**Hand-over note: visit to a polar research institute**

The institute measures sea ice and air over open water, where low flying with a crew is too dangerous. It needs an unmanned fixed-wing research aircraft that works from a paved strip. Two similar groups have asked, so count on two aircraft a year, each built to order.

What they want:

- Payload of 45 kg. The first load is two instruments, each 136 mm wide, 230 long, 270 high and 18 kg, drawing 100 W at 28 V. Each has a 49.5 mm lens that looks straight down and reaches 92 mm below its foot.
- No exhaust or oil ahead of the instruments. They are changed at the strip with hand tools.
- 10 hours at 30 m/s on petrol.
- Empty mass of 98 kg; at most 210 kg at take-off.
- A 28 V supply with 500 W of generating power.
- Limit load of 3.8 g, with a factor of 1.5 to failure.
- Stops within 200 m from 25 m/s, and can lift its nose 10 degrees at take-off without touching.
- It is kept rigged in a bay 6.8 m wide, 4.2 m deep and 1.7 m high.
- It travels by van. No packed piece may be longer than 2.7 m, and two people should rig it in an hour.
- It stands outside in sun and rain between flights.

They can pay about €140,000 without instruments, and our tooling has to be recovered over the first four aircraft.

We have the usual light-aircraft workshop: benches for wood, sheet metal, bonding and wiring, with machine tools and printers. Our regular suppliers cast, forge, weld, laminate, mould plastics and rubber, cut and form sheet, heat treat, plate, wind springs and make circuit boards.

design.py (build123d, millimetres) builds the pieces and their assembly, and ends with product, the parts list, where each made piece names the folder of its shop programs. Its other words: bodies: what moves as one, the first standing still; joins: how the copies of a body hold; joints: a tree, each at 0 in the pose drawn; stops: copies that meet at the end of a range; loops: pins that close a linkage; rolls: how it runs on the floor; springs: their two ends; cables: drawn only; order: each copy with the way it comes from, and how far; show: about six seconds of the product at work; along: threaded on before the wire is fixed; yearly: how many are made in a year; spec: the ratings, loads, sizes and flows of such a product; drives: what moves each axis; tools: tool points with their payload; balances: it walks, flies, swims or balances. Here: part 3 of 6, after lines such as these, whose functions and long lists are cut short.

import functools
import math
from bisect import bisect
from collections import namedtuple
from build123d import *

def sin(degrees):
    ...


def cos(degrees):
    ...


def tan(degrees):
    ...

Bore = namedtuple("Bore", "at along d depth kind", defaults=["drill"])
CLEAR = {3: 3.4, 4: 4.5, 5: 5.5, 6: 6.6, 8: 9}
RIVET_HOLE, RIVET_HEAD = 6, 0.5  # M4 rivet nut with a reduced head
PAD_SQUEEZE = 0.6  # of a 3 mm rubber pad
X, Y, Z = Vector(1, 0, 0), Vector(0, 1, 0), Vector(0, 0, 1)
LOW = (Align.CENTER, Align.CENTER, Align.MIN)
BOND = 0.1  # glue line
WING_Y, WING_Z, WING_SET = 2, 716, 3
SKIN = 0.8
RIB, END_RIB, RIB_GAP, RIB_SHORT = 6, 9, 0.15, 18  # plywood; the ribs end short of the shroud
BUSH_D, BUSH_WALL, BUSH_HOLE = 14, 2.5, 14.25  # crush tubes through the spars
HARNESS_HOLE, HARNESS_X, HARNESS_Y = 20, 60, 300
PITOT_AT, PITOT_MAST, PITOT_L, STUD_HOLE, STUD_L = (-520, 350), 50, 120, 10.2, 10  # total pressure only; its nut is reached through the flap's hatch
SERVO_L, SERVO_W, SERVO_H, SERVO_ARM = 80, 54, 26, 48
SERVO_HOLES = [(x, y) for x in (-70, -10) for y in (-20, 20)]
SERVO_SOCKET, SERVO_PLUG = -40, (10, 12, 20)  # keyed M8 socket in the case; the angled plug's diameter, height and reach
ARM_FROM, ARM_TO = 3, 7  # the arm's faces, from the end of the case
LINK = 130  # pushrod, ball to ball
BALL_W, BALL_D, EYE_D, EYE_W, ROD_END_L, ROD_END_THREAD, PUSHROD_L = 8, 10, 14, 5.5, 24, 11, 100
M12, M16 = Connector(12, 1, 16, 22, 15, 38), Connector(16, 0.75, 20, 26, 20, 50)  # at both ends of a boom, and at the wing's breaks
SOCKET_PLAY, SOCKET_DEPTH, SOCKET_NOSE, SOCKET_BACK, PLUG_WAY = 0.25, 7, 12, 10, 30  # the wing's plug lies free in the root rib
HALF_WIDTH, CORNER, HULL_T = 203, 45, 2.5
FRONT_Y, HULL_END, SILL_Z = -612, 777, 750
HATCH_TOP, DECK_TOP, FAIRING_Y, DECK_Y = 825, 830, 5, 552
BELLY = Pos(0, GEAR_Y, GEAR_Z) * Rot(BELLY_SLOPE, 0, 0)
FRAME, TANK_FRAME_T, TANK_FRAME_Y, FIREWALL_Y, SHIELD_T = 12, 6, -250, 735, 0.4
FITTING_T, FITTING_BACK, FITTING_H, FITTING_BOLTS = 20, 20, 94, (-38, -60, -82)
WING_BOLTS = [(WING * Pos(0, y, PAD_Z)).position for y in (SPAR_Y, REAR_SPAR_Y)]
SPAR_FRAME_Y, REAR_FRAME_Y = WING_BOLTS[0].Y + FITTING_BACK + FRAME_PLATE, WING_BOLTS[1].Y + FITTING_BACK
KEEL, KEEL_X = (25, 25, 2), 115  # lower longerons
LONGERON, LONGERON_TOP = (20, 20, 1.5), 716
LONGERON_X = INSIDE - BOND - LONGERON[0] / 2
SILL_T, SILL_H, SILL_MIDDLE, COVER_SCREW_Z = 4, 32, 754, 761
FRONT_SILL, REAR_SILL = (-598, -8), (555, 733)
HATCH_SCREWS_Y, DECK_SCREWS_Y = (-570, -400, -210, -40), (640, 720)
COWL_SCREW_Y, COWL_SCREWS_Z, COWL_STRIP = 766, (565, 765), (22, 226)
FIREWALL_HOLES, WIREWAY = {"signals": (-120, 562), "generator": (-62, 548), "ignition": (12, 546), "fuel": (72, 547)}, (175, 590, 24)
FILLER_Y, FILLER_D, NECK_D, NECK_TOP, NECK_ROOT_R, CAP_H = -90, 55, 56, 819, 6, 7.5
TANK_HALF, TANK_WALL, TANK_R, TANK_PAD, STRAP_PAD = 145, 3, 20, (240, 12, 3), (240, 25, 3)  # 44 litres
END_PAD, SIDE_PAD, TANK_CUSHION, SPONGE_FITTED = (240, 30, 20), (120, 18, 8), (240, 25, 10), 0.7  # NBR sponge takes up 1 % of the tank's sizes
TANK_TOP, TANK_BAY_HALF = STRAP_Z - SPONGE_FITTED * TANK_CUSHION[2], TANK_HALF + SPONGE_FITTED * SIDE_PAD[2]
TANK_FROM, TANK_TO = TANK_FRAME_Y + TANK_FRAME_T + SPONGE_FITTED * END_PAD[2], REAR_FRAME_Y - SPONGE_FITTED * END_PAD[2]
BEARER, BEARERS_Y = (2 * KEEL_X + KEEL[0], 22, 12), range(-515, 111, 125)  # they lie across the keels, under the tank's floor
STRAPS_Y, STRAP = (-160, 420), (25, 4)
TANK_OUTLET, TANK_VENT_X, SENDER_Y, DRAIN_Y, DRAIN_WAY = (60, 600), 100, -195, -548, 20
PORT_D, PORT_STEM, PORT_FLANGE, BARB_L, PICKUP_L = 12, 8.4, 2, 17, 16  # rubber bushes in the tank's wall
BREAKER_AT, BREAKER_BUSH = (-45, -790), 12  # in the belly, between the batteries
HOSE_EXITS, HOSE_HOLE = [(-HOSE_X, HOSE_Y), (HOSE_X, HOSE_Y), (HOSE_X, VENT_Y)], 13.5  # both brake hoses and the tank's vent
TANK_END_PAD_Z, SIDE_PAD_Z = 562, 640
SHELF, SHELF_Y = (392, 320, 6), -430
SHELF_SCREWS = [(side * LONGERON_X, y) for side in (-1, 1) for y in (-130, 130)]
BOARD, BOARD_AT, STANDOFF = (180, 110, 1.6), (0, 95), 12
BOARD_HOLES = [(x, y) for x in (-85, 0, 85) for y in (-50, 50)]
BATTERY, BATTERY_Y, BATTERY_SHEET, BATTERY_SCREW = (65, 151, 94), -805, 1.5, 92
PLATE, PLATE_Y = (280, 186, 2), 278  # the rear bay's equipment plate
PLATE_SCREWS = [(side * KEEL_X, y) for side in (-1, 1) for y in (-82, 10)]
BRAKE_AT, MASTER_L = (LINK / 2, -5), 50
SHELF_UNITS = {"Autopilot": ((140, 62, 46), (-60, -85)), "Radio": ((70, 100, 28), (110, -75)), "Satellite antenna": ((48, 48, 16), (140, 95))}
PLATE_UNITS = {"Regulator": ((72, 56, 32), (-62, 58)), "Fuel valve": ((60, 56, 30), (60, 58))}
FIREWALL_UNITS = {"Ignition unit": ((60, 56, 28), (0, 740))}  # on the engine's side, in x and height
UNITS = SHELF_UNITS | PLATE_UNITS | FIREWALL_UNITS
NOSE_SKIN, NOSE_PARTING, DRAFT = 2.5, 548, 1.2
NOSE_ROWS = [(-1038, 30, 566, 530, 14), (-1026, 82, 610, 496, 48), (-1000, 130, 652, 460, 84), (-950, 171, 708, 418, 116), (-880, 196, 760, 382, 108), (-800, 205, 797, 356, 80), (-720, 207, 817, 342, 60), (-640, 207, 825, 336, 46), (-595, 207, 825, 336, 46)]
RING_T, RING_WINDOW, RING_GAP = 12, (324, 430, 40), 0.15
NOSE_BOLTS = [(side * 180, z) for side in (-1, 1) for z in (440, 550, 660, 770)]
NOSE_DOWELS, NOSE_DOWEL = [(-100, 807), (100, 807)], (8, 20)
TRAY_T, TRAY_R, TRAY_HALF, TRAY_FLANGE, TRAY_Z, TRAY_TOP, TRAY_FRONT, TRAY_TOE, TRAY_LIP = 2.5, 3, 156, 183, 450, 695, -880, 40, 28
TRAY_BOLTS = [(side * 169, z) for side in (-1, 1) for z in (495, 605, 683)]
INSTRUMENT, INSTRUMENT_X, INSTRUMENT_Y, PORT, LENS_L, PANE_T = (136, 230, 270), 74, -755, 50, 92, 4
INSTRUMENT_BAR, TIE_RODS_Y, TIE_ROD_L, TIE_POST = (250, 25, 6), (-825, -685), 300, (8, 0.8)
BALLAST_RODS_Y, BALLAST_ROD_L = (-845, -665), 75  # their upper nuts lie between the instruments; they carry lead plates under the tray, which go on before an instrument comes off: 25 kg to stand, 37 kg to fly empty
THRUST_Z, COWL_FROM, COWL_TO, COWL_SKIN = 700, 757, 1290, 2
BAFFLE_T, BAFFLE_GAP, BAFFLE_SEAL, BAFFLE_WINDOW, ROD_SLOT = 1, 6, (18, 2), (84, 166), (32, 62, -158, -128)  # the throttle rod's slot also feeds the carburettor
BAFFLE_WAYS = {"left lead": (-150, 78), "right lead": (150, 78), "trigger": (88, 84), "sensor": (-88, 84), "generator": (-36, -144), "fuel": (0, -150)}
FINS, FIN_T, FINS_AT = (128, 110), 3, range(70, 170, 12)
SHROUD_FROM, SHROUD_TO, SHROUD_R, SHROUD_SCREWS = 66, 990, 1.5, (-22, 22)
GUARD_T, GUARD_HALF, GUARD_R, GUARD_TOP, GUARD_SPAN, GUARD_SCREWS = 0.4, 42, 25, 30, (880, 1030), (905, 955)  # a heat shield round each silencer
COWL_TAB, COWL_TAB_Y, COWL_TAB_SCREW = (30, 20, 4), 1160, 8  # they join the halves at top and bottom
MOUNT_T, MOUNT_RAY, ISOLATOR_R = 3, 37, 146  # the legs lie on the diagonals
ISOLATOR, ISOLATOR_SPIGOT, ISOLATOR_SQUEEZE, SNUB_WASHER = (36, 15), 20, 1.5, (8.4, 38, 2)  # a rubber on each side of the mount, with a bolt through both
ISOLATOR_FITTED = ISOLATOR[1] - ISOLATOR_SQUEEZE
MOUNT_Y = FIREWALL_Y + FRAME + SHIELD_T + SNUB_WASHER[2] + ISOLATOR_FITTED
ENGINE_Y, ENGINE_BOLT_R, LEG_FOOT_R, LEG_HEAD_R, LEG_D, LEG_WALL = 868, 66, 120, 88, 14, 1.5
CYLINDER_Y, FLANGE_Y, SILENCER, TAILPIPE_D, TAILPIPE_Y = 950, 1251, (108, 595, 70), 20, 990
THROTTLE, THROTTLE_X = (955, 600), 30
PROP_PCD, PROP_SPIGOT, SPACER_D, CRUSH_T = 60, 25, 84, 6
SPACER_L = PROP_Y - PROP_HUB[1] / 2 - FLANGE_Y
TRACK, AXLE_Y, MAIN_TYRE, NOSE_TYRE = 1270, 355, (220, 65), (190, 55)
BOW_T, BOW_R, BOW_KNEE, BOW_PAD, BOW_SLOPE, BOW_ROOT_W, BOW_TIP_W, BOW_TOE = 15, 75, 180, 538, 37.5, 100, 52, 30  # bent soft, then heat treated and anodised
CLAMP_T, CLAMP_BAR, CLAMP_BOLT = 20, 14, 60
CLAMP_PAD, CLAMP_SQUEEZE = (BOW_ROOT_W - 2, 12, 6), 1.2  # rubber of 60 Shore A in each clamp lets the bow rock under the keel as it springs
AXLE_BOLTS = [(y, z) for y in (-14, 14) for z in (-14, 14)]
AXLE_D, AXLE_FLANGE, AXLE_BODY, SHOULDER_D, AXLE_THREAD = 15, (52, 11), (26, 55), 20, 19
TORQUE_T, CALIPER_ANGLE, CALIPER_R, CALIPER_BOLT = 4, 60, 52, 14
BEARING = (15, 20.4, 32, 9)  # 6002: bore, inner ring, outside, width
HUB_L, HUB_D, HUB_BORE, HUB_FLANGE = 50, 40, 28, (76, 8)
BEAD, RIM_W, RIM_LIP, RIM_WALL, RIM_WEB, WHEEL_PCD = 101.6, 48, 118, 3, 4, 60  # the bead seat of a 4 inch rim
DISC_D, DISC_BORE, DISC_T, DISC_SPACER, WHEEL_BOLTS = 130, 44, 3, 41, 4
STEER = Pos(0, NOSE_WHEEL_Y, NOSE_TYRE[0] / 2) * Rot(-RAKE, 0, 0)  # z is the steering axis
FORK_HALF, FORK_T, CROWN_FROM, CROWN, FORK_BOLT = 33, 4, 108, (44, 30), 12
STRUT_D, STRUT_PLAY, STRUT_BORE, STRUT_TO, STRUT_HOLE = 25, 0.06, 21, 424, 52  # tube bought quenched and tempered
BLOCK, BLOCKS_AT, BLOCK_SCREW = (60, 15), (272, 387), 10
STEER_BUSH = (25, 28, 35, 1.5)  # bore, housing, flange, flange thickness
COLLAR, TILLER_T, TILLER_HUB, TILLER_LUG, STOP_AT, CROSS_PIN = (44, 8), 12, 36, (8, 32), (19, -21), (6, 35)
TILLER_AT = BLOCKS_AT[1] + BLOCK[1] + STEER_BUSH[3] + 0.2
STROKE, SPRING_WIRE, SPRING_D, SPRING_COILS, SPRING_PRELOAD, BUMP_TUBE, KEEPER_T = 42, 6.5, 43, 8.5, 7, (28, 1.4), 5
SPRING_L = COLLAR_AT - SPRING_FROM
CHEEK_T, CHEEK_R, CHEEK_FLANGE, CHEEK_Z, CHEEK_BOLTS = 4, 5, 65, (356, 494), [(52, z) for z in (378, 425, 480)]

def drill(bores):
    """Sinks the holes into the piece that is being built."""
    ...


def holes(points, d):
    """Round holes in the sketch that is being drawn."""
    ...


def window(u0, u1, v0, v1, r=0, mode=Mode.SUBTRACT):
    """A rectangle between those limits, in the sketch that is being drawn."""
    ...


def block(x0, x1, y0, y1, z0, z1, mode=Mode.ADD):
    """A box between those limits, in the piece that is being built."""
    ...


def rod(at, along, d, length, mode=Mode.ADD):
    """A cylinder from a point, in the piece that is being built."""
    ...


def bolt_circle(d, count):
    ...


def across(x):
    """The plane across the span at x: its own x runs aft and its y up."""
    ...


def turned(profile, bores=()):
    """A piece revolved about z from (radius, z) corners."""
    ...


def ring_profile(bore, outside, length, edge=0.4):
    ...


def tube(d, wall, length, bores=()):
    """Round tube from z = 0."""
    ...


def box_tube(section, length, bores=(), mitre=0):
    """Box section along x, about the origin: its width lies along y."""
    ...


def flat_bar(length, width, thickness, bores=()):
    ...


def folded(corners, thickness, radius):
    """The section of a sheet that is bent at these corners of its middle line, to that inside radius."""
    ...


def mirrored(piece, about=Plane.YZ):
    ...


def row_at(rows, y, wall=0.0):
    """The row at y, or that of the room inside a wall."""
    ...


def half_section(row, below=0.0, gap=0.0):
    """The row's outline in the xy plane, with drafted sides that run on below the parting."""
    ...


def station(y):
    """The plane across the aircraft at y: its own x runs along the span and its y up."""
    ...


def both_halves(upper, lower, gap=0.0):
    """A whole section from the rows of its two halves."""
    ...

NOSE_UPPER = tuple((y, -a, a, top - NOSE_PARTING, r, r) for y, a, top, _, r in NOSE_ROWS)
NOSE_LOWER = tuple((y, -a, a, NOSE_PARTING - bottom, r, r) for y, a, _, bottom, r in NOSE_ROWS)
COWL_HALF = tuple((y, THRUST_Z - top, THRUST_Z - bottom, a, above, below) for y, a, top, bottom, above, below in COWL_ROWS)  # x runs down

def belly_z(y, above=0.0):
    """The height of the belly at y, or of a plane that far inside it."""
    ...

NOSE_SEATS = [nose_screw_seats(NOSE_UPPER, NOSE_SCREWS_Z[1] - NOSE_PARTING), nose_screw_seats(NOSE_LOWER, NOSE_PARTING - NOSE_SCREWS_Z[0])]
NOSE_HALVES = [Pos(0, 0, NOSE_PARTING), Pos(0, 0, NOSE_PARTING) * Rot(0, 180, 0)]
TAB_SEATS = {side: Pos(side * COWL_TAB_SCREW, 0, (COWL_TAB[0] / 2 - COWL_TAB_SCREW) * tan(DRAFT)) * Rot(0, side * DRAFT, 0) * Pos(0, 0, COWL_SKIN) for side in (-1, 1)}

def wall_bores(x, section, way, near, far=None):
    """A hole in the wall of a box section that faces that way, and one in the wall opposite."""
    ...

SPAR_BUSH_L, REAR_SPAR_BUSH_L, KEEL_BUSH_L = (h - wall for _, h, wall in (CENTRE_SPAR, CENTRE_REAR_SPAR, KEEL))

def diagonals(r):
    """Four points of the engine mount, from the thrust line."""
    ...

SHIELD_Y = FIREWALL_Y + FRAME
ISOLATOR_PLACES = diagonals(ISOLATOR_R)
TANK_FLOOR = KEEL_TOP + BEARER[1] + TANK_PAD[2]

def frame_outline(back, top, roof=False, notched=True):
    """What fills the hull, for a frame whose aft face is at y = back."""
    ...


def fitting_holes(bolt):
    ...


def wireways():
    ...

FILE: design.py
def make_rear_frame():
    with BuildPart() as frame:
        with BuildSketch():
            add(frame_outline(REAR_FRAME_Y + FRAME, LONGERON_TOP + 20))
            window(-125, 125, TANK_END_PAD_Z + 18, LONGERON_TOP - 12, 25)
            holes(fitting_holes(WING_BOLTS[1]), CLEAR[6])
            wireways()
        extrude(amount=FRAME)
    return frame.part


def firewall(thickness, notched):
    with BuildPart() as wall:
        with BuildSketch():
            add(frame_outline(SHIELD_Y + SHIELD_T, DECK_TOP - HULL_T - 0.5, True, notched))
            holes([(x, THRUST_Z + z) for x, z in ISOLATOR_PLACES], CLEAR[8])
            holes(FIREWALL_HOLES.values(), HARNESS_HOLE)
            holes([(x + u, z - v) for size, (x, z) in FIREWALL_UNITS.values() for u, v in unit_holes(size)], CLEAR[4])
        extrude(amount=thickness)
    return wall.part


def make_firewall():
    return firewall(FRAME, True)


def make_fire_shield():
    return firewall(SHIELD_T, False)


KEEL_FROM, KEEL_L = -970, 1362  # along the belly
KEEL_MIDDLE, LONGERON_MIDDLE = KEEL_FROM + KEEL_L / 2, (FRONT_Y + SHIELD_Y) / 2
LONGERON_L = SHIELD_Y - FRONT_Y - 2
KEEL_SCREWS = [*[BATTERY_Y + end * BATTERY_SCREW for end in (-1, 1)], *sorted({PLATE_Y + y for _, y in PLATE_SCREWS})]
KEEL_BORES = [
    *[b for end in (-1, 1) for b in wall_bores(end * CLAMP_BOLT - KEEL_MIDDLE, KEEL, Z, BUSH_HOLE, CLEAR[8])],
    *[Bore((y - KEEL_MIDDLE, 0, KEEL[1] / 2), -Z, RIVET_HOLE, KEEL[2] + 1) for y in KEEL_SCREWS]]
LONGERON_SCREWS = [*STRAPS_Y, *sorted({SHELF_Y + y for _, y in SHELF_SCREWS})]
LONGERON_BORES = [Bore((y - LONGERON_MIDDLE, 0, LONGERON[1] / 2), -Z, RIVET_HOLE, LONGERON[2] + 1) for y in LONGERON_SCREWS]


def make_keel():
    return box_tube(KEEL, KEEL_L, KEEL_BORES)


def make_longeron():
    return box_tube(LONGERON, LONGERON_L, LONGERON_BORES)


def make_keel_bush():
    return tube(BUSH_D, BUSH_WALL, KEEL_BUSH_L)


def sill_bores(span, screws):
    return [Bore((y - sum(span) / 2, COVER_SCREW_Z - SILL_MIDDLE, SILL_T), -Z, 4, SILL_T, "tap") for y in screws]


FRONT_SILL_BORES, REAR_SILL_BORES = sill_bores(FRONT_SILL, HATCH_SCREWS_Y), sill_bores(REAR_SILL, DECK_SCREWS_Y)
COWL_STRIP_BORES = [Bore((0, z - sum(COWL_SCREWS_Z) / 2, SILL_T), -Z, 4, SILL_T, "tap") for z in COWL_SCREWS_Z]


def make_front_sill():
    return flat_bar(FRONT_SILL[1] - FRONT_SILL[0], SILL_H, SILL_T, FRONT_SILL_BORES)


def make_rear_sill():
    return flat_bar(REAR_SILL[1] - REAR_SILL[0], SILL_H, SILL_T, REAR_SILL_BORES)


COWL_TAB_BORES = [Bore(p.origin - p.z_dir * COWL_SKIN, -p.z_dir, 4, COWL_TAB[2] + 0.5, "tap") for p in (Plane(Pos(0, 0, COWL_TAB[2]) * seat) for seat in TAB_SEATS.values())]


def make_cowl_tab():
    return flat_bar(*COWL_TAB, COWL_TAB_BORES)


def make_cowl_strip():
    return flat_bar(*COWL_STRIP, SILL_T, COWL_STRIP_BORES)


FITTING_BORES = [Bore((0, 0, 0), (sin(WING_SET), -cos(WING_SET), 0), 8, 20, "blind"), *[Bore((FITTING_BACK, z, 0), -X, 6, 13, "blind") for z in FITTING_BOLTS]]


def make_wing_fitting():
    """Its top face lies under the spar, its back on a frame."""
    with BuildPart() as fitting:
        with BuildSketch():
            Polygon((-14, -14 * tan(WING_SET)), (-14, -34), (-2, -FITTING_H), (FITTING_BACK, -FITTING_H), (FITTING_BACK, FITTING_BACK * tan(WING_SET)), align=None)
        extrude(amount=FITTING_T / 2, both=True)
        drill(FITTING_BORES)
    return fitting.part


# ======================================================================== Fuel tank and equipment

TANK_PORTS = {  # z points out of the tank; the vent and the drain lie at its highest and its lowest end
    "outlet": Plane((TANK_OUTLET[0], TANK_TO, TANK_OUTLET[1]), z_dir=Y), "vent": Plane((TANK_VENT_X, SENDER_Y, TANK_TOP), z_dir=Z),
    "sender": Plane((0, SENDER_Y, TANK_TOP), z_dir=Z), "drain": Plane(BELLY * Pos(0, DRAIN_Y, TANK_FLOOR) * Rot(0, 180, 0))}
TANK_BORES = [Bore((0, FILLER_Y, NECK_TOP), -Z, NECK_D - 2 * TANK_WALL, TANK_WALL + 2), *[Bore(p.origin, -p.z_dir, PORT_D, TANK_WALL + 2) for p in TANK_PORTS.values()]]


def tank_body(wall=0.0):
    """The tank's outside, or with a wall the room inside."""
    front, back = TANK_FROM + wall, TANK_TO - wall
    with BuildPart() as body:
        with BuildSketch(across(0)):
            Polygon((front, belly_z(front, TANK_FLOOR + wall)), (back, belly_z(back, TANK_FLOOR + wall)), (back, TANK_TOP - wall), (front, TANK_TOP - wall), align=None)
        extrude(amount=TANK_HALF - wall, both=True)
        fillet(body.edges(), TANK_R - wall)
        rod((0, FILLER_Y, TANK_TOP - TANK_R), Z, NECK_D - 2 * wall, NECK_TOP - wall - TANK_TOP + TANK_R)
        fillet(body.edges().filter_by(GeomType.CIRCLE).sort_by_distance((0, FILLER_Y, TANK_TOP))[0], NECK_ROOT_R + wall)
    return body.part


def make_fuel_tank():
    with BuildPart() as tank:
        add(tank_body())
        add(tank_body(TANK_WALL), mode=Mode.SUBTRACT)
        drill(TANK_BORES)
    return tank.part


def make_tank_bearer():
    return flat_bar(*BEARER)


def make_tank_pad():
    return flat_bar(*TANK_PAD)


def make_end_pad():
    return flat_bar(*END_PAD)


def make_tank_cushion():
    return flat_bar(*TANK_CUSHION)


def make_strap_pad():
    return flat_bar(*STRAP_PAD, [Bore((0, 0, 0), Z, TIE_POST[0] + 1, STRAP_PAD[2])])


def make_side_pad():
    return flat_bar(*SIDE_PAD)


def make_tank_strap():
    with BuildPart() as strap:
        with BuildSketch():
            RectangleRounded(SHELF[0], STRAP[0], 3)
            holes([(side * LONGERON_X, 0) for side in (-1, 1)], CLEAR[4])
        extrude(amount=STRAP[1])
    return strap.part


def unit_holes(size, at=(0, 0)):
    """The tapped holes under a bought box: four, or two on a diagonal under a small one."""
    corners = [(a, b) for a in (-1, 1) for b in (-1, 1) if max(size[:2]) > 80 or a == b]
    return [(at[0] + a * (size[0] / 2 - 8), at[1] + b * (size[1] / 2 - 8)) for a, b in corners]


BOARD_POSTS = [(BOARD_AT[0] + x, BOARD_AT[1] + y) for x, y in BOARD_HOLES]
SHELF_UNIT_HOLES = [p for size, at in SHELF_UNITS.values() for p in unit_holes(size, at)]
MASTER_HOLES = [(x, y) for x in (-40, -10) for y in (-20, 20)]
PLATE_UNIT_HOLES = [
    *[p for size, at in PLATE_UNITS.values() for p in unit_holes(size, at)],
    *[(side * BRAKE_AT[0] + y, BRAKE_AT[1] + x) for side, points in ((1, SERVO_HOLES), (-1, MASTER_HOLES)) for x, y in points]]


def make_avionics_shelf():
    with BuildPart() as shelf:
        with BuildSketch():
            RectangleRounded(*SHELF[:2], 6)
            holes(SHELF_SCREWS + SHELF_UNIT_HOLES, CLEAR[4])
            holes(BOARD_POSTS, CLEAR[3])
            window(-170, 170, -12, 22, 12)  # for the leads from below
        extrude(amount=SHELF[2])
    return shelf.part


def make_power_board():
    with BuildPart() as board:
        with BuildSketch():
            Rectangle(*BOARD[:2])
            holes(BOARD_HOLES, 3.2)
        extrude(amount=BOARD[2])
    return board.part


def make_equipment_plate():
    with BuildPart() as plate:
        with BuildSketch():
            RectangleRounded(*PLATE[:2], 6)
            holes(PLATE_SCREWS + PLATE_UNIT_HOLES, CLEAR[4])
        extrude(amount=PLATE[2])
    return plate.part


BATTERY_BEND, BATTERY_FOOT = 2, BATTERY_SCREW + 8


def make_battery_tray():
    half, t = BATTERY[0] / 2 + BATTERY_BEND + BATTERY_SHEET / 2, BATTERY_SHEET
    with BuildPart() as tray:
        extrude(station(0) * folded([(-half, 18), (-half, t / 2), (half, t / 2), (half, 18)], t, BATTERY_BEND), amount=BATTERY_FOOT, both=True)
        for end in (-1, 1):
            rod((0, end * BATTERY_SCREW, 0), Z, CLEAR[4], t, Mode.SUBTRACT)
    return tray.part


def make_battery_strap():
    t = BATTERY_SHEET
    leg, top = BATTERY[1] / 2 + t / 2, BATTERY[2] + t / 2
    with BuildPart() as strap:
        extrude(across(0) * folded([(-BATTERY_FOOT, t / 2), (-leg, t / 2), (-leg, top), (leg, top), (leg, t / 2), (BATTERY_FOOT, t / 2)], t, BATTERY_BEND), amount=STRAP[0] / 2, both=True)
        for end in (-1, 1):
            rod((0, end * BATTERY_SCREW, 0), Z, CLEAR[4], t, Mode.SUBTRACT)
    return strap.part

# ======================================================================== Instrument nose

NOSE_SCREW_PLACES = [half * Location(Plane(at, z_dir=out)) for half, seats in zip(NOSE_HALVES, NOSE_SEATS) for at, out in seats]
RING_FRAME = station(FRONT_Y).location
RING_BORES = [
    *[Bore((x, z, RING_T), -Z, 6, RING_T, "tap") for x, z in NOSE_BOLTS + TRAY_BOLTS],
    *[Bore((x, z, RING_T), -Z, NOSE_DOWEL[0], RING_T) for x, z in NOSE_DOWELS],
    *[Bore(p.origin - p.z_dir * NOSE_SKIN, -p.z_dir, 4, 11, "blind") for p in (Plane(RING_FRAME.inverse() * place) for place in NOSE_SCREW_PLACES)]]


def make_nose_ring():
    with BuildPart() as ring:
        with BuildSketch():
            with Locations((0, NOSE_PARTING)):
                add(both_halves(*[row_at(rows, FRONT_Y - RING_T, NOSE_SKIN) for rows in (NOSE_UPPER, NOSE_LOWER)], RING_GAP))
            with Locations((0, sum(NOSE_ROWS[-1][2:4]) / 2 - 2)):
                RectangleRounded(*RING_WINDOW, mode=Mode.SUBTRACT)
        extrude(amount=RING_T)
        drill(RING_BORES)
    return ring.part


def make_instrument_tray():
    """A channel with gussets for sides, whose flanges are bolted to the nose ring; a lip at each end stiffens its floor."""
    x, z, face = TRAY_HALF - TRAY_T / 2, TRAY_Z + TRAY_T / 2, FRONT_Y - RING_T - TRAY_T / 2
    back = face - TRAY_R - TRAY_T / 2
    with BuildPart() as tray:
        extrude(station(back) * folded([(-x, TRAY_TOP), (-x, z), (x, z), (x, TRAY_TOP)], TRAY_T, TRAY_R), amount=back - TRAY_FRONT, dir=-Y)
        with BuildSketch(across(0)):
            Polygon((TRAY_FRONT, TRAY_Z + TRAY_TOE), (back - TRAY_TOE, TRAY_TOP), (TRAY_FRONT, TRAY_TOP), align=None)
        extrude(amount=HALF_WIDTH, both=True, mode=Mode.SUBTRACT)
        for y, way in ((TRAY_FRONT, -1), (back, 1)):
            lip = y + way * (TRAY_R + TRAY_T / 2)
            extrude(across(0) * folded([(y - way * 10, z), (lip, z), (lip, TRAY_Z - TRAY_LIP)], TRAY_T, TRAY_R), amount=TRAY_HALF - 2 * TRAY_T - TRAY_R, both=True)
        for side in (-1, 1):
            flange = folded([(side * x, back - 10), (side * x, face), (side * TRAY_FLANGE, face)], TRAY_T, TRAY_R)
            extrude(Pos(0, 0, TRAY_TOP) * flange, amount=TRAY_TOP - TRAY_Z - 20, dir=-Z)
            rod((side * INSTRUMENT_X, INSTRUMENT_Y, TRAY_Z), Z, PORT, TRAY_T, Mode.SUBTRACT)
        for y in TIE_RODS_Y + BALLAST_RODS_Y:
            rod((0, y, TRAY_Z), Z, CLEAR[6], TRAY_T, Mode.SUBTRACT)
        for u, v in TRAY_BOLTS:
            rod((u, FRONT_Y, v), -Y, CLEAR[6], RING_T + TRAY_T, Mode.SUBTRACT)
    return tray.part


TIE_POST_L = INSTRUMENT[2] + STRAP_PAD[2] - PAD_SQUEEZE


def make_tie_post():
    return tube(*TIE_POST, TIE_POST_L)


def make_instrument_bar():
    with BuildPart() as bar:
        with BuildSketch():
            RectangleRounded(*INSTRUMENT_BAR[:2], 4)
            holes([(0, 0)], CLEAR[6])
        extrude(amount=INSTRUMENT_BAR[2])
    return bar.part


# ======================================================================== Engine mount and propeller drive. The origin is on the thrust line.

THROTTLE_DROP = THROTTLE[1] - THRUST_Z
MOUNT_RING_Y = ENGINE_Y - BAFFLE_T - MOUNT_T
LEG_RISE = MOUNT_RING_Y - MOUNT_Y - MOUNT_T
LEG_LEAN, LEG_L = math.degrees(math.atan2(LEG_FOOT_R - LEG_HEAD_R, LEG_RISE)), math.hypot(LEG_FOOT_R - LEG_HEAD_R, LEG_RISE)
PROP_HOLES = bolt_circle(PROP_PCD, 6)
SPIGOT_L = 6
SPACER_PROFILE = [(7, SPIGOT_L + 1.5), (7.5, SPIGOT_L + 1), (PROP_SPIGOT / 2 + 0.02, SPIGOT_L + 1), (PROP_SPIGOT / 2 + 0.02, 0.6), (PROP_SPIGOT / 2 + 0.6, 0), (SPACER_D / 2 - 0.6, 0), (SPACER_D / 2, 0.6), (SPACER_D / 2, SPACER_L - 0.6), (SPACER_D / 2 - 0.6, SPACER_L), (PROP_SPIGOT / 2 - 0.03, SPACER_L), (PROP_SPIGOT / 2 - 0.03, SPACER_L + 19), (PROP_SPIGOT / 2 - 1, SPACER_L + 20), (7.5, SPACER_L + 20), (7, SPACER_L + 19.5)]
SPACER_BORES = [Bore((x, y, 0), Z, 8.4, SPACER_L) for x, y in PROP_HOLES]


def make_mount_base():
    x, z = ISOLATOR_PLACES[-1]
    with BuildPart() as base:
        with BuildSketch():
            window(-x - 20, x + 20, THROTTLE_DROP - 26, z + 20, 20, Mode.ADD)
            window(-78, 78, THROTTLE_DROP + 6, z - 10, 24)
            for side in (-1, 1):
                window(side * (x - 8), side * 2 * x, -50, 50, 20)
            holes(ISOLATOR_PLACES, ISOLATOR_SPIGOT)
            holes(diagonals(LEG_FOOT_R), 4)  # vents for the legs
        extrude(amount=MOUNT_T)
    return base.part


MOUNT_BUSH_L = 2 * ISOLATOR_FITTED + MOUNT_T


def make_mount_bush():
    return tube(BUSH_D, BUSH_WALL, MOUNT_BUSH_L)


def make_mount_ring():
    with BuildPart() as ring:
        with BuildSketch():
            Circle(LEG_HEAD_R + 13)
            Circle(ENGINE_BOLT_R - 14, mode=Mode.SUBTRACT)
            holes(diagonals(ENGINE_BOLT_R), CLEAR[8])
        extrude(amount=MOUNT_T)
    return ring.part


def make_mount_leg():
    with BuildPart() as leg:
        with Locations((0, 0, -LEG_L)):
            add(tube(LEG_D, LEG_WALL, 2 * LEG_L))
        for end, keep in ((-1, Keep.TOP), (1, Keep.BOTTOM)):
            split(bisect_by=Plane((0, 0, end * LEG_L / 2), z_dir=(sin(LEG_LEAN), 0, cos(LEG_LEAN))), keep=keep)
    return leg.part


def make_servo_shelf():
    """In the throttle servo's own frame."""
    with BuildPart() as shelf:
        with BuildSketch():
            window(-SERVO_L - 4, 0, MOUNT_Y + MOUNT_T - THROTTLE[0] + LINK, SERVO_W / 2 + 3, mode=Mode.ADD)
            holes(SERVO_HOLES, CLEAR[4])
        extrude(amount=MOUNT_T)
    return shelf.part


def cowl_section(gap):
    """The inside of both cowl halves at the baffle, less a gap."""
    with BuildSketch() as section:
        add(Face(half_section(row_at(COWL_HALF, ENGINE_Y, COWL_SKIN), gap=gap)), rotation=-90)
        mirror(about=Plane.YZ)
    return section.sketch


def make_baffle():
    """It is clamped between the engine and its mount."""
    with BuildPart() as baffle:
        with BuildSketch():
            add(cowl_section(BAFFLE_GAP))
            for side in (-1, 1):
                window(side * BAFFLE_WINDOW[0], side * BAFFLE_WINDOW[1], -FINS[1] / 2, FINS[1] / 2, 6)
            window(*ROD_SLOT, 6)
            holes(diagonals(ENGINE_BOLT_R), CLEAR[8])
            holes(BAFFLE_WAYS.values(), HOSE_HOLE)
        extrude(amount=BAFFLE_T)
    return baffle.part


def make_baffle_seal():
    """A lip that lets the engine rock; the cowl presses it back."""
    with BuildPart() as seal:
        with BuildSketch():
            add(cowl_section(-0.5))
            add(cowl_section(BAFFLE_SEAL[0]), mode=Mode.SUBTRACT)
        extrude(amount=BAFFLE_SEAL[1])
    return seal.part


HEAD_X, SILENCER_Z = FINS_AT[-1] + FIN_T / 2, SILENCER[1] - THRUST_Z
GUARD_SEATS = [(SILENCER[0] + GUARD_HALF, y, SILENCER_Z + 5) for y in GUARD_SCREWS]


@functools.cache
def make_right_shroud():
    """A channel that slides over a cylinder's fins from in front; it is slotted for the plug cap and the exhaust stub."""
    x, z = HEAD_X + BAFFLE_T / 2, FINS[1] / 2 + SHROUD_R + BAFFLE_T / 2
    with BuildPart() as shroud:
        extrude(station(ENGINE_Y + 0.5) * folded([(SHROUD_FROM, z), (x, z), (x, -z), (SHROUD_FROM, -z)], BAFFLE_T, SHROUD_R), amount=SHROUD_TO - ENGINE_Y - 0.5, dir=Y)
        with BuildSketch(across(x)):
            SlotCenterPoint((SHROUD_TO, 0), (CYLINDER_Y, 0), 20)
            with Locations(*[(CYLINDER_Y, at) for at in SHROUD_SCREWS]):
                Circle(CLEAR[4] / 2)
        extrude(amount=BAFFLE_T, both=True, mode=Mode.SUBTRACT)
        with BuildSketch(Plane.XY.offset(-z)):
            SlotCenterPoint((SILENCER[0], SHROUD_TO), (SILENCER[0], CYLINDER_Y), 30)
        extrude(amount=BAFFLE_T, both=True, mode=Mode.SUBTRACT)
    return shroud.part


def make_left_shroud():
    return mirrored(make_right_shroud())


@functools.cache
def make_right_heat_shield():
    """A trough that stands off the silencer on two bosses, between it and both the cowl and the carburettor."""
    half, (front, back) = GUARD_HALF + GUARD_T / 2, GUARD_SPAN
    corners = [(SILENCER[0] + x, SILENCER_Z + z) for x, z in ((-half, GUARD_TOP), (-half, -half), (half, -half), (half, GUARD_TOP))]
    with BuildPart() as shield:
        extrude(station(front) * folded(corners, GUARD_T, GUARD_R), amount=back - front, dir=Y)
        with BuildSketch(across(SILENCER[0] + half)):
            SlotCenterPoint((TAILPIPE_Y, SILENCER_Z + GUARD_TOP), (TAILPIPE_Y, SILENCER_Z), TAILPIPE_D + 6)
            with Locations(*[(y, z) for _, y, z in GUARD_SEATS]):
                Circle(CLEAR[4] / 2)
        extrude(amount=1, both=True, mode=Mode.SUBTRACT)
    return shield.part


def make_left_heat_shield():
    return mirrored(make_right_heat_shield())


def make_propeller_spacer():
    return turned(SPACER_PROFILE, SPACER_BORES)


def make_crush_plate():
    with BuildPart() as plate:
        with BuildSketch():
            Circle(SPACER_D / 2)
            holes([(0, 0)], PROP_SPIGOT)
            holes(PROP_HOLES, 8.4)
        extrude(amount=CRUSH_T)
    return plate.part


# ======================================================================== Landing gear. A wheel's z is its axle, pointing outboard.

CLAMP_SEAT = BOW_T + CLAMP_PAD[2] - CLAMP_SQUEEZE
CLAMP_DEPTH = CLAMP_SEAT + CLAMP_BAR
CLAMP_BORES = [Bore((end * CLAMP_BOLT, -CLAMP_DEPTH, 0), Y, CLEAR[8], CLAMP_DEPTH) for end in (-1, 1)]
AXLE_SHOULDER = TRACK / 2 - HUB_L / 2 - BOW_PAD - TORQUE_T
SEAT_R = AXLE_D / 2 - 0.01
AXLE_NECK, RELIEF_D = AXLE_SHOULDER + HUB_L - 0.5, 9.6
AXLE_PROFILE = [
    (0, 0), (AXLE_FLANGE[0] / 2 - 0.5, 0), (AXLE_FLANGE[0] / 2, 0.5), (AXLE_FLANGE[0] / 2, AXLE_FLANGE[1] - 0.5), (AXLE_FLANGE[0] / 2 - 0.5, AXLE_FLANGE[1]),
    (AXLE_BODY[0] / 2, AXLE_FLANGE[1]), (AXLE_BODY[0] / 2, AXLE_BODY[1]), (SHOULDER_D / 2, AXLE_BODY[1] + 6), (SHOULDER_D / 2, AXLE_SHOULDER),
    (SEAT_R, AXLE_SHOULDER), (SEAT_R, AXLE_NECK - 0.5), (SEAT_R - 0.5, AXLE_NECK), (RELIEF_D / 2, AXLE_NECK), (RELIEF_D / 2, AXLE_NECK + 3), (6, AXLE_NECK + 3),
    (6, AXLE_NECK + AXLE_THREAD - 1.2), (RELIEF_D / 2, AXLE_NECK + AXLE_THREAD), (0, AXLE_NECK + AXLE_THREAD)]
STUB_AXLE_BORES = [Bore((x, y, 0), Z, 6, AXLE_FLANGE[1], "tap") for x, y in AXLE_BOLTS]
WHEEL_HOLES = bolt_circle(WHEEL_PCD, WHEEL_BOLTS)
HUB_SEAT, HOUSING_R = HUB_L / 2 - BEARING[3], (BEARING[2] - 0.016) / 2  # N7 for the turning outer ring
HUB_PROFILE = [(HUB_BORE / 2, -HUB_SEAT), (HOUSING_R, -HUB_SEAT), (HOUSING_R, 0.5 - HUB_L / 2), (HOUSING_R + 0.5, -HUB_L / 2), (HUB_D / 2 - 0.5, -HUB_L / 2), (HUB_D / 2, 0.5 - HUB_L / 2), (HUB_D / 2, RIM_WEB), (HUB_FLANGE[0] / 2, RIM_WEB), (HUB_FLANGE[0] / 2, RIM_WEB + HUB_FLANGE[1]),
               (HUB_D / 2, RIM_WEB + HUB_FLANGE[1]), (HUB_D / 2, HUB_L / 2 - 0.5), (HUB_D / 2 - 0.5, HUB_L / 2), (HOUSING_R + 0.5, HUB_L / 2), (HOUSING_R, HUB_L / 2 - 0.5), (HOUSING_R, HUB_SEAT), (HUB_BORE / 2, HUB_SEAT)]
HUB_BORES = [Bore((x, y, RIM_WEB + HUB_FLANGE[1]), -Z, 5, HUB_FLANGE[1], "tap") for x, y in WHEEL_HOLES]
RIM_PROFILE = [(HUB_D / 2 + 0.05, 0.6), (HUB_D / 2 + 0.65, 0), (BEAD / 2 - 1, 0), (BEAD / 2, 1), (BEAD / 2, RIM_W / 2), (RIM_LIP / 2 - 0.8, RIM_W / 2), (RIM_LIP / 2, RIM_W / 2 + 0.8), (RIM_LIP / 2, RIM_W / 2 + RIM_WALL - 0.8), (RIM_LIP / 2 - 0.8, RIM_W / 2 + RIM_WALL),
               (BEAD / 2 - RIM_WALL + 1, RIM_W / 2 + RIM_WALL), (BEAD / 2 - RIM_WALL, RIM_W / 2 + RIM_WALL - 1), (BEAD / 2 - RIM_WALL, RIM_WEB + 2), (BEAD / 2 - RIM_WALL - 2, RIM_WEB), (HUB_D / 2 + 0.65, RIM_WEB), (HUB_D / 2 + 0.05, RIM_WEB - 0.6)]
RIM_BORES = [Bore((x, y, 0), Z, CLEAR[5], RIM_WEB) for x, y in WHEEL_HOLES]
BEARING_SPACER_PROFILE = ring_profile(AXLE_D + 0.2, SHOULDER_D, 2 * HUB_SEAT)
FORK_SPACER_PROFILE = ring_profile(AXLE_D + 0.2, SHOULDER_D, FORK_HALF - HUB_L / 2)
DISC_POST = (10, 2)
NOSE_AXLE_HALF = FORK_HALF - 0.2
NOSE_AXLE_PROFILE = [(0, -NOSE_AXLE_HALF), (SEAT_R - 0.6, -NOSE_AXLE_HALF), (SEAT_R, 0.6 - NOSE_AXLE_HALF), (SEAT_R, NOSE_AXLE_HALF - 0.6), (SEAT_R - 0.6, NOSE_AXLE_HALF), (0, NOSE_AXLE_HALF)]
NOSE_AXLE_BORES = [Bore((0, 0, end * NOSE_AXLE_HALF), Z * -end, 8, 18, "blind") for end in (-1, 1)]
CALIPER_HOLES = [(CALIPER_R, end * CALIPER_BOLT) for end in (-1, 1)]


def make_bow_clamp():
    with BuildPart() as clamp:
        with BuildSketch() as outline:
            window(-CLAMP_BOLT - 12, CLAMP_BOLT + 12, -CLAMP_DEPTH, 0, mode=Mode.ADD)
            fillet(outline.vertices().group_by(Axis.Y)[0], 4)
            window(-BOW_ROOT_W / 2 - 0.3, BOW_ROOT_W / 2 + 0.3, -CLAMP_SEAT, 0)
        extrude(amount=CLAMP_T / 2, both=True)
        drill(CLAMP_BORES)
    return clamp.part


def make_clamp_pad():
    return flat_bar(*CLAMP_PAD)


def make_stub_axle():
    return turned(AXLE_PROFILE, STUB_AXLE_BORES)


def make_torque_plate():
    """Its x points to the caliper."""
    with BuildPart() as plate:
        with BuildSketch() as outline:
            Circle(AXLE_FLANGE[0] / 2 + 2)
            window(0, CALIPER_R + 10, -CALIPER_BOLT - 10, CALIPER_BOLT + 10, 8, Mode.ADD)
            holes([Vector(*p).rotate(Axis.Z, CALIPER_ANGLE) for p in AXLE_BOLTS] + CALIPER_HOLES, CLEAR[6])
        extrude(amount=TORQUE_T / 2, both=True)
    return plate.part


def make_wheel_hub():
    return turned(HUB_PROFILE, HUB_BORES)


def make_rim_half():
    return turned(RIM_PROFILE, RIM_BORES)


def make_bearing_spacer():
    return turned(BEARING_SPACER_PROFILE)


def make_fork_spacer():
    return turned(FORK_SPACER_PROFILE)


def make_disc_post():
    return tube(*DISC_POST, DISC_SPACER)


def make_brake_disc():
    with BuildPart() as disc:
        with BuildSketch():
            Circle(DISC_D / 2)
            holes([(0, 0)], DISC_BORE)
            holes(WHEEL_HOLES, CLEAR[5])
            holes(bolt_circle(DISC_D - 22, 12), 6)
        extrude(amount=DISC_T)
    return disc.part


def make_nose_axle():
    return turned(NOSE_AXLE_PROFILE, NOSE_AXLE_BORES)


CROWN_MIDDLE, TILLER_PIN_WAY = CROWN_FROM + CROWN[1] / 2, Vector(1, 1, 0).normalized()
CROSS_PINS = [(CROWN_MIDDLE, Y), (TILLER_AT + TILLER_T / 2, TILLER_PIN_WAY)]  # up the steering axis
STRUT_TURN, STRUT_SLOT_W = -45, CROSS_PIN[0] + 0.1  # the tiller's pin runs in a slot, which lies along y in the strut's own frame
STRUT_SLOT_TOP = CROSS_PINS[1][0] - CROWN_FROM - 0.05
STRUT_SLOT = (STRUT_SLOT_TOP - STROKE - 1, STRUT_SLOT_TOP)
STRUT_BORES = [Bore(Z * CROWN[1] / 2 + way * (STRUT_D + 1) / 2, -way, CROSS_PIN[0], STRUT_D + 1) for way in [Y.rotate(Axis.Z, -STRUT_TURN)]]
CROWN_BORES = [Bore((0, CROWN[0] / 2, CROWN[1] / 2), -Y, CROSS_PIN[0], CROWN[0]), *[Bore((side * FORK_HALF, end * FORK_BOLT, CROWN[1] / 2), X * -side, 6, 14, "blind") for side in (-1, 1) for end in (-1, 1)]]
COLLAR_PROFILE = ring_profile(STRUT_D + 0.2, *COLLAR, 0.5)
KEEPER_BORES = [Bore((side * STOP_AT[0], STOP_AT[1], KEEPER_T), -Z, CROSS_PIN[0], KEEPER_T) for side in (-1, 1)]
BLOCK_BORES = [
    *[Bore((side * BLOCK[0] / 2, end * BLOCK_SCREW, BLOCK[1] / 2), X * -side, 5, 10, "blind") for side in (-1, 1) for end in (-1, 1)],
    *[Bore((side * STOP_AT[0], STOP_AT[1], BLOCK[1]), -Z, CROSS_PIN[0], BLOCK[1]) for side in (-1, 1)]]
TILLER_BORES = [Bore((0, 0, TILLER_T), -Z, STRUT_D, TILLER_T, "ream"), Bore((-SERVO_ARM, 0, TILLER_T), -Z, 4, TILLER_T, "tap"), Bore(TILLER_PIN_WAY * TILLER_HUB / 2 + Z * TILLER_T / 2, -TILLER_PIN_WAY, CROSS_PIN[0], TILLER_HUB)]
STEERING_SERVO = STEER * Location(Plane((BLOCK[0] / 2 - SERVO_H / 2, LINK, TILLER_AT + TILLER_T - ARM_TO), x_dir=Z, z_dir=-X))


def make_fork_plate():
    top = CROWN_FROM + CROWN[1]
    with BuildPart() as plate:
        with BuildSketch() as outline:
            Polygon((-14, -14), (14, -14), (CROWN[0] / 2, CROWN_FROM), (CROWN[0] / 2, top), (-CROWN[0] / 2, top), (-CROWN[0] / 2, CROWN_FROM), align=None)
            fillet(outline.vertices().group_by(Axis.Y)[0], 12)
            holes([(0, 0)], 8.4)
            holes([(end * FORK_BOLT, CROWN_MIDDLE) for end in (-1, 1)], CLEAR[6])
        extrude(amount=FORK_T)
    return plate.part


def bored_block(length, width, height, bore, bores):
    with BuildPart() as piece:
        with BuildSketch():
            RectangleRounded(length, width, 3)
            holes([(0, 0)], bore)
        extrude(amount=height)
        drill(bores)
    return piece.part


def make_fork_crown():
    return bored_block(2 * FORK_HALF, *CROWN, STRUT_D, CROWN_BORES)


def make_steering_block():
    return bored_block(BLOCK[0], *BLOCK, STEER_BUSH[1], BLOCK_BORES)


def make_nose_strut():
    with BuildPart() as strut:
        add(tube(STRUT_D - STRUT_PLAY, (STRUT_D - STRUT_PLAY - STRUT_BORE) / 2, STRUT_TO - CROWN_FROM, STRUT_BORES))
        with BuildSketch(Plane.XZ):
            SlotCenterPoint((0, sum(STRUT_SLOT) / 2), (0, STRUT_SLOT[1]), STRUT_SLOT_W)
        extrude(amount=STRUT_D, both=True, mode=Mode.SUBTRACT)
    return strut.part


def make_nose_spring():
    return tube(SPRING_D, SPRING_WIRE, SPRING_L)


def make_bump_tube():
    """It guides the spring, and ends its stroke."""
    return tube(*BUMP_TUBE, SPRING_L - STROKE)


def make_tiller_keeper():
    """It stands on the stop pins, and keeps the tiller down when the strut rises."""
    with BuildPart() as keeper:
        with BuildSketch():
            Circle(TILLER_HUB / 2 + 1)
            window(-STOP_AT[0] - 9, STOP_AT[0] + 9, STOP_AT[1] - 9, STOP_AT[1] + 9, 6, Mode.ADD)
            holes([(0, 0)], STRUT_D + 1)
        extrude(amount=KEEPER_T)
        drill(KEEPER_BORES)
    return keeper.part


def make_strut_collar():
    """The spring's upper seat."""
    return turned(COLLAR_PROFILE)


def make_tiller():
    """The arm takes the pushrod; the lug swings between the stop pins."""
    with BuildPart() as tiller:
        with BuildSketch():
            Circle(TILLER_HUB / 2)
            SlotCenterPoint((-SERVO_ARM / 2, 0), (0, 0), 14)
            window(-TILLER_LUG[0] / 2, TILLER_LUG[0] / 2, -TILLER_LUG[1], 0, mode=Mode.ADD)
        extrude(amount=TILLER_T)
        drill(TILLER_BORES)
    return tiller.part


def on_steering(y, s):
    """The y and z of a point that lies so far behind and up the steering axis."""
    p = (STEER * Pos(0, y, s)).position
    return p.Y, p.Z


def cheek(servo):
    """The right side of the nose gear's bracket, in the aircraft's frame; it may reach aft to carry the servo."""
    x, face, top = BLOCK[0] / 2 + CHEEK_T / 2, FRONT_Y + FRAME, BLOCKS_AT[1] + BLOCK[1] + 1
    bend, (low, high) = face + CHEEK_T + CHEEK_R + 12, CHEEK_Z
    tail = [(LINK + 30, top - 78), (LINK + 30, top + 4), (LINK - 35, top + 4), (60, top)] if servo else [(BLOCK[0] / 2, top)]
    with BuildPart() as piece:
        extrude(Pos(0, 0, low - 20) * folded([(CHEEK_FLANGE, face + CHEEK_T / 2), (x, face + CHEEK_T / 2), (x, face + 300)], CHEEK_T, CHEEK_R), amount=high - low + 40, dir=Z)
        with BuildSketch(across(0)):
            Polygon((face - 1, low), (bend, low), *[on_steering(y, s) for y, s in [(BLOCK[0] / 2, BLOCKS_AT[0] - 1), *tail, (-BLOCK[0] / 2, top)]], (bend, high), (face - 1, high), align=None)
            holes([on_steering(end * BLOCK_SCREW, s + BLOCK[1] / 2) for s in BLOCKS_AT for end in (-1, 1)], CLEAR[5])
            if servo:
                holes([(p.Y, p.Z) for p in ((STEERING_SERVO * Pos(u, v)).position for u, v in SERVO_HOLES)], CLEAR[4])
        extrude(amount=CHEEK_FLANGE + 1, mode=Mode.INTERSECT)
        for u, z in CHEEK_BOLTS:
            rod((u, face, z), Y, CLEAR[6], CHEEK_T, Mode.SUBTRACT)
    return piece.part


def make_right_cheek():
    return cheek(True)


def make_left_cheek():
    return mirrored(cheek(False))


# ======================================================================== Standard parts

CAP_HEAD = {4: (7, 4, 3), 5: (8.5, 5, 4), 6: (10, 6, 5), 8: (13, 8, 6)}  # ISO 4762: head, height, key
BUTTON_HEAD = {3: (5.7, 1.65, 2), 4: (7.6, 2.2, 2.5)}  # ISO 7380
LOCK_NUT = {4: (7, 3.2, 5), 6: (10, 5.2, 7), 8: (13, 6.8, 9.2), 12: (18, 10.8, 14.4)}  # like ISO 7040: flats, hexagon, overall
THIN_NUT = {4: (7, 2, 2), 6: (10, 3.2, 3.2), 10: (16, 5, 5), 12: (18, 6, 6)}  # ISO 4035
RIVET_THREAD = (-5.5, -10)


def screw(d, length, head, height, key, crown):
    r, R = d / 2, head / 2
    with BuildPart() as piece:
        with BuildSketch(Plane.XZ):
            Polygon((0, -length), (0.8 * r, -length), (r, 0.2 * r - length), (r, 0), (R, 0), (R, height * (1 - crown)), (R - 1.2 * crown * height, height), (0, height), align=None)
        revolve(axis=Axis.Z)
        with BuildSketch(Plane.XY.offset(height)):
            RegularPolygon(key / 2, 6, major_radius=False)
        extrude(amount=-0.55 * height, mode=Mode.SUBTRACT)
    return piece.part


def make_screw(d, length):
    return screw(d, length, *CAP_HEAD[d], 0.1)


def make_button_screw(d, length):
    return screw(d, length, *BUTTON_HEAD[d], 0.7)


def nut(d, flats, hexagon, height):
    with BuildPart() as piece:
        with BuildSketch():
            RegularPolygon(flats / 2, 6, major_radius=False)
        extrude(amount=hexagon)
        Cylinder(0.45 * flats, height, align=LOW)
        Cylinder(d / 2, height, align=LOW, mode=Mode.SUBTRACT)
    return piece.part


def make_lock_nut(d):
    return nut(d, *LOCK_NUT[d])


def make_thin_nut(d):
    return nut(d, *THIN_NUT[d])


def make_washer(bore, outside, thickness):
    return tube(outside, (outside - bore) / 2, thickness)


def make_dowel(d, length):
    return turned([(0, 0), (0.4 * d, 0), (d / 2, d / 10), (d / 2, length - d / 10), (0.4 * d, length), (0, length)])


def make_spring_pin(d, length):
    """ISO 8752, as it sits in its hole; its slot is left out."""
    r = d / 2
    return turned([(0.6 * r, 0), (0.85 * r, 0), (r, 0.2 * d), (r, length - 0.2 * d), (0.85 * r, length), (0.6 * r, length)])


def make_rivet_nut():
    """Drawn before its neck is folded"""
    r, (start, end) = RIVET_HOLE / 2, RIVET_THREAD
    return turned([(2.35, RIVET_HEAD), (3.45, RIVET_HEAD), (3.45, 0), (r, 0), (r, end + 0.4), (r - 0.4, end), (2, end), (2, start), (2.35, start)])


def make_standoff():
    return nut(3, 5.5, STANDOFF, STANDOFF)


def make_threaded_rod(d, length):
    return turned([(0, 0), (d / 2, 0), (d / 2, 0.12 * d - length), (0.38 * d, -length), (0, -length)])


def make_bearing_inner():
    return turned(ring_profile(BEARING[0], BEARING[1], BEARING[3], 0.3))


def make_bearing_outer():
    return turned(ring_profile(BEARING[1] + 0.1, BEARING[2], BEARING[3], 0.3))


def make_steering_bush():
    bore, housing, flange, t = STEER_BUSH
    return turned([(bore / 2, -BLOCK[1]), (housing / 2 - 0.7, -BLOCK[1]), (housing / 2, 1.2 - BLOCK[1]), (housing / 2, 0), (flange / 2, 0), (flange / 2, t), (bore / 2 + 0.45, t), (bore / 2, t - 0.45)])


def make_grommet(hole, panel):
    """A flanged sleeve that lines a hole."""
    r, bore = hole / 2 - BOND, hole / 2 - 2.5
    return turned([(bore, 2), (r + 3, 2), (r + 3, 0), (r, 0), (r, -panel - 1), (r - 1, -panel - 2), (bore, -panel - 2)])


def make_isolator():
    """One rubber of a pair, at its free height; its spigot centres the mount."""
    r, (d, h) = BUSH_D / 2, ISOLATOR
    return turned([(r, -MOUNT_T / 2), (ISOLATOR_SPIGOT / 2, -MOUNT_T / 2), (ISOLATOR_SPIGOT / 2, 0), (d / 2, 0), (d / 2 - 1, h), (r, h)])


def make_master_breaker():
    with BuildPart() as breaker:
        block(-9, 9, -20, 20, -40, -HULL_T)
        for end in (-1, 1):
            block(-3, 3, end * 12 - 0.5, end * 12 + 0.5, -48, -40)
        rod((0, 0, -HULL_T), Z, BREAKER_BUSH, 9 + HULL_T)
        rod((0, 0, 9), Z, 6, 17)
    return breaker.part


def make_safety_switch():
    with BuildPart() as switch:
        block(-6.5, 6.5, -4, 4, -13, -HULL_T)
        block(-5, 5, -0.4, 0.4, -18, -13)
        rod((0, 0, -HULL_T), Z, 6, 5 + HULL_T)
        rod((0, 0, 5), Z, 3, 9.8)
    return switch.part



def tapped(points, z, depth, d=4):
    """Tapped holes that go up into a unit from its foot at z."""
    return [Bore((x, y, z), Z, d, depth, "tap") for x, y in points]


SERVO_BORES, MASTER_BORES = tapped(SERVO_HOLES, -SERVO_H / 2, 8), tapped(MASTER_HOLES, -SERVO_H / 2, 8)
SHAFT_D, SHAFT_L = 8, 10
SERVO_SOCKET_BORE = Bore((SERVO_SOCKET, 0, SERVO_H / 2), -Z, 8, SOCKET_DEPTH)
LEVER_BORE = Bore((0, 0, 0), -X, SHAFT_D + 0.06, SHAFT_L)
UNIT_BORES = {name: tapped(unit_holes(size), 0, 8) for name, (size, _) in UNITS.items()}
ENGINE_BORES = [
    *[Bore((x, ENGINE_Y, z), Y, 8, 15, "tap") for x, z in diagonals(ENGINE_BOLT_R)],
    *[Bore((side * x, y, z), X * -side, 4, 9, "tap") for side in (-1, 1) for x, y, z in GUARD_SEATS + [(HEAD_X, CYLINDER_Y, z) for z in SHROUD_SCREWS]]]
CRANK_BORES = [Bore((x, y, 0), -Z, 8, 14, "tap") for x, y in PROP_HOLES]
CALIPER_BORES = tapped(CALIPER_HOLES, 0, 14, 6)
DISC_FROM = AXLE_SHOULDER + HUB_L / 2 - RIM_WEB - DISC_SPACER - DISC_T  # from the torque plate
THROTTLE_SHAFT = Pos(THROTTLE_X, THROTTLE[0], THROTTLE_DROP)


def make_servo_case():
    """The shaft leaves the end face along x; the case is screwed down on its -z face."""
    with BuildPart() as case:
        with BuildSketch(across(0)):
            RectangleRounded(SERVO_W, SERVO_H, 3)
        extrude(amount=-SERVO_L)
        drill([*SERVO_BORES, SERVO_SOCKET_BORE, LEVER_BORE])
    return case.part


def make_servo_plug():
    """It stands on the case, and its lead leaves toward -y."""
    d, height, reach = SERVO_PLUG
    with BuildPart() as plug:
        rod((0, 0, 0), Z, d, height)
        rod((0, 0, 0), -Z, SERVO_SOCKET_BORE.d, SOCKET_DEPTH - 1)
        rod((0, 0, height / 2), -Y, d - 2, reach)
    return plug.part


def make_lever():
    """An output shaft with its arm, which points along y."""
    with BuildPart() as lever:
        rod((ARM_FROM, 0, 0), -X, SHAFT_D, ARM_FROM + SHAFT_L)
        with BuildSketch(across(ARM_FROM)):
            Circle(8)
            SlotCenterPoint((SERVO_ARM / 2, 0), (0, 0), 10)
            holes([(SERVO_ARM, 0)], 4.1)
        extrude(amount=ARM_TO - ARM_FROM)
    return lever.part


def make_rod_end():
    with BuildPart() as end:
        rod((-EYE_W / 2, 0, 0), X, EYE_D, EYE_W)
        rod((0, EYE_D / 2 - 1.5, 0), Y, EYE_W, 6)
        rod((0, ROD_END_L, 0), -Y, 7.5, ROD_END_THREAD + 3)
        Sphere(BALL_D / 2 + 0.02, rotation=(0, 90, 0), mode=Mode.SUBTRACT)
        rod((0, ROD_END_L, 0), -Y, 4, ROD_END_THREAD, Mode.SUBTRACT)
    return end.part


def make_rod_end_ball():
    with BuildPart() as ball:
        Sphere(BALL_D / 2, rotation=(0, 90, 0))
        Box(BALL_W, BALL_D, BALL_D, mode=Mode.INTERSECT)
        rod((-BALL_W / 2, 0, 0), X, 4.04, BALL_W, Mode.SUBTRACT)
    return ball.part


def make_master_cylinder():
    with BuildPart() as body:
        with BuildSketch(across(0)):
            RectangleRounded(SERVO_W, SERVO_H, 3)
        extrude(amount=-MASTER_L)
        rod((-MASTER_L, 0, 0), -X, 20, 24)
        rod((-MASTER_L + 16, 0, SERVO_H / 2), Z, 26, 28)  # reservoir
        drill([*MASTER_BORES, LEVER_BORE])
    return body.part


def socket(kind, nose):
    """A bulkhead socket: its flange bears on z = 0, and its mouth is that far below."""
    r, R, bore = kind.body / 2, kind.flange / 2, kind.thread / 2
    return turned([(0, SOCKET_DEPTH + 1 - nose), (bore, SOCKET_DEPTH + 1 - nose), (bore, -nose), (r, -nose), (r, 0), (R, 0), (R, 2), (r - 2, 2), (r - 2, SOCKET_BACK), (0, SOCKET_BACK)])


def cable_plug(kind):
    """It bears on the socket's mouth at z = 0, and its lead leaves below."""
    r, t = kind.d / 2, kind.thread / 2
    return turned([(0, SOCKET_DEPTH), (t - 0.6, SOCKET_DEPTH), (t, SOCKET_DEPTH - 0.6), (t, 0), (r, 0), (r, -0.6 * kind.length), (r - 3, -kind.length), (0, -kind.length)])


def make_wing_socket():
    return socket(M16, END_RIB)


def make_wing_plug():
    return cable_plug(M16)


def make_boom_connector():
    return socket(M12, SOCKET_NOSE)


def make_boom_plug():
    return cable_plug(M12)


def stud_base(panel):
    """The foot of a probe or aerial: it seats on z = 0, and its M10 stud rises through the panel."""
    return [(0, panel + STUD_L), (4.2, panel + STUD_L), (5, panel + STUD_L - 0.8), (5, 0), (14, 0), (14, -2)]


def make_pitot():
    with BuildPart() as probe:
        add(turned([*stud_base(SKIN), (4, -6), (4, -PITOT_MAST), (0, -PITOT_MAST)]))
        rod((0, 5, -PITOT_MAST), -Y, 8.4, PITOT_L + 5)
        rod((0, -PITOT_L, -PITOT_MAST), Y, 2, 20, Mode.SUBTRACT)
    return probe.part


def make_static_port():
    with BuildPart() as port:
        add(turned([*stud_base(HULL_T), (0, -2)]))
        rod((0, 0, -2), Z, 1.5, 6, Mode.SUBTRACT)
    return port.part


def make_whip_aerial():
    return turned([*stud_base(HULL_T), (6, -8), (4, -40), (1.5, -45), (1.5, -160), (0, -160)])


def make_filler_cap():
    r = NECK_D / 2 - TANK_WALL - 0.5
    with BuildPart() as cap:
        add(turned([(0, -14), (r - 1, -14), (r, -13), (r, -12), (r - 4, -12), (r - 4, 0), (FILLER_D / 2, 0), (FILLER_D / 2, CAP_H - 1), (FILLER_D / 2 - 1, CAP_H), (0, CAP_H)]))
        with BuildSketch(Plane.XY.offset(CAP_H)):  # the finger recess round its lever
            Circle(17)
            Rectangle(9, 40, mode=Mode.SUBTRACT)
        extrude(amount=-5, mode=Mode.SUBTRACT)
    return cap.part

def make_filler_seal():
    r = NECK_D / 2 - TANK_WALL
    return turned([(r - 4.5, -12), (r - 0.5, -12), (r + 1, -8), (r + 1, 0), (r - 4.5, 0)])


def make_filler_boot():
    """Its flange is bonded under the hatch at z = 0, and its lip grips the neck: what is spilt runs off outside."""
    r = NECK_D / 2
    return turned([(r + 1, 0), (r + 12, 0), (r + 12, -2), (r + 3.5, -2), (r + 3.5, -16), (r + 1, -16), (r - 0.6, -13), (r - 0.6, -7), (r + 1, -4)])


def make_tank_bush():
    """It is larger than its hole, and its lip springs out behind the wall."""
    r = PORT_D / 2
    return turned([(4, PORT_FLANGE), (10, PORT_FLANGE), (10, 0), (r + 0.5, 0), (r + 0.5, -TANK_WALL - 0.2), (r + 1, -TANK_WALL - 0.2), (r - 0.5, -7), (4, -7)])


def port_stem(bore):
    """What a fitting pushes through its bush, with a barb behind it."""
    r, behind = PORT_STEM / 2, -7 - PORT_FLANGE
    return [(bore / 2, behind - 4), (r - 0.7, behind - 4), (r + 0.4, behind), (r, behind), (r, 0)]


def make_tank_barb():
    return turned([*port_stem(4), (10, 0), (10, 3), (3.5, 3), (3.5, BARB_L), (2, BARB_L)])
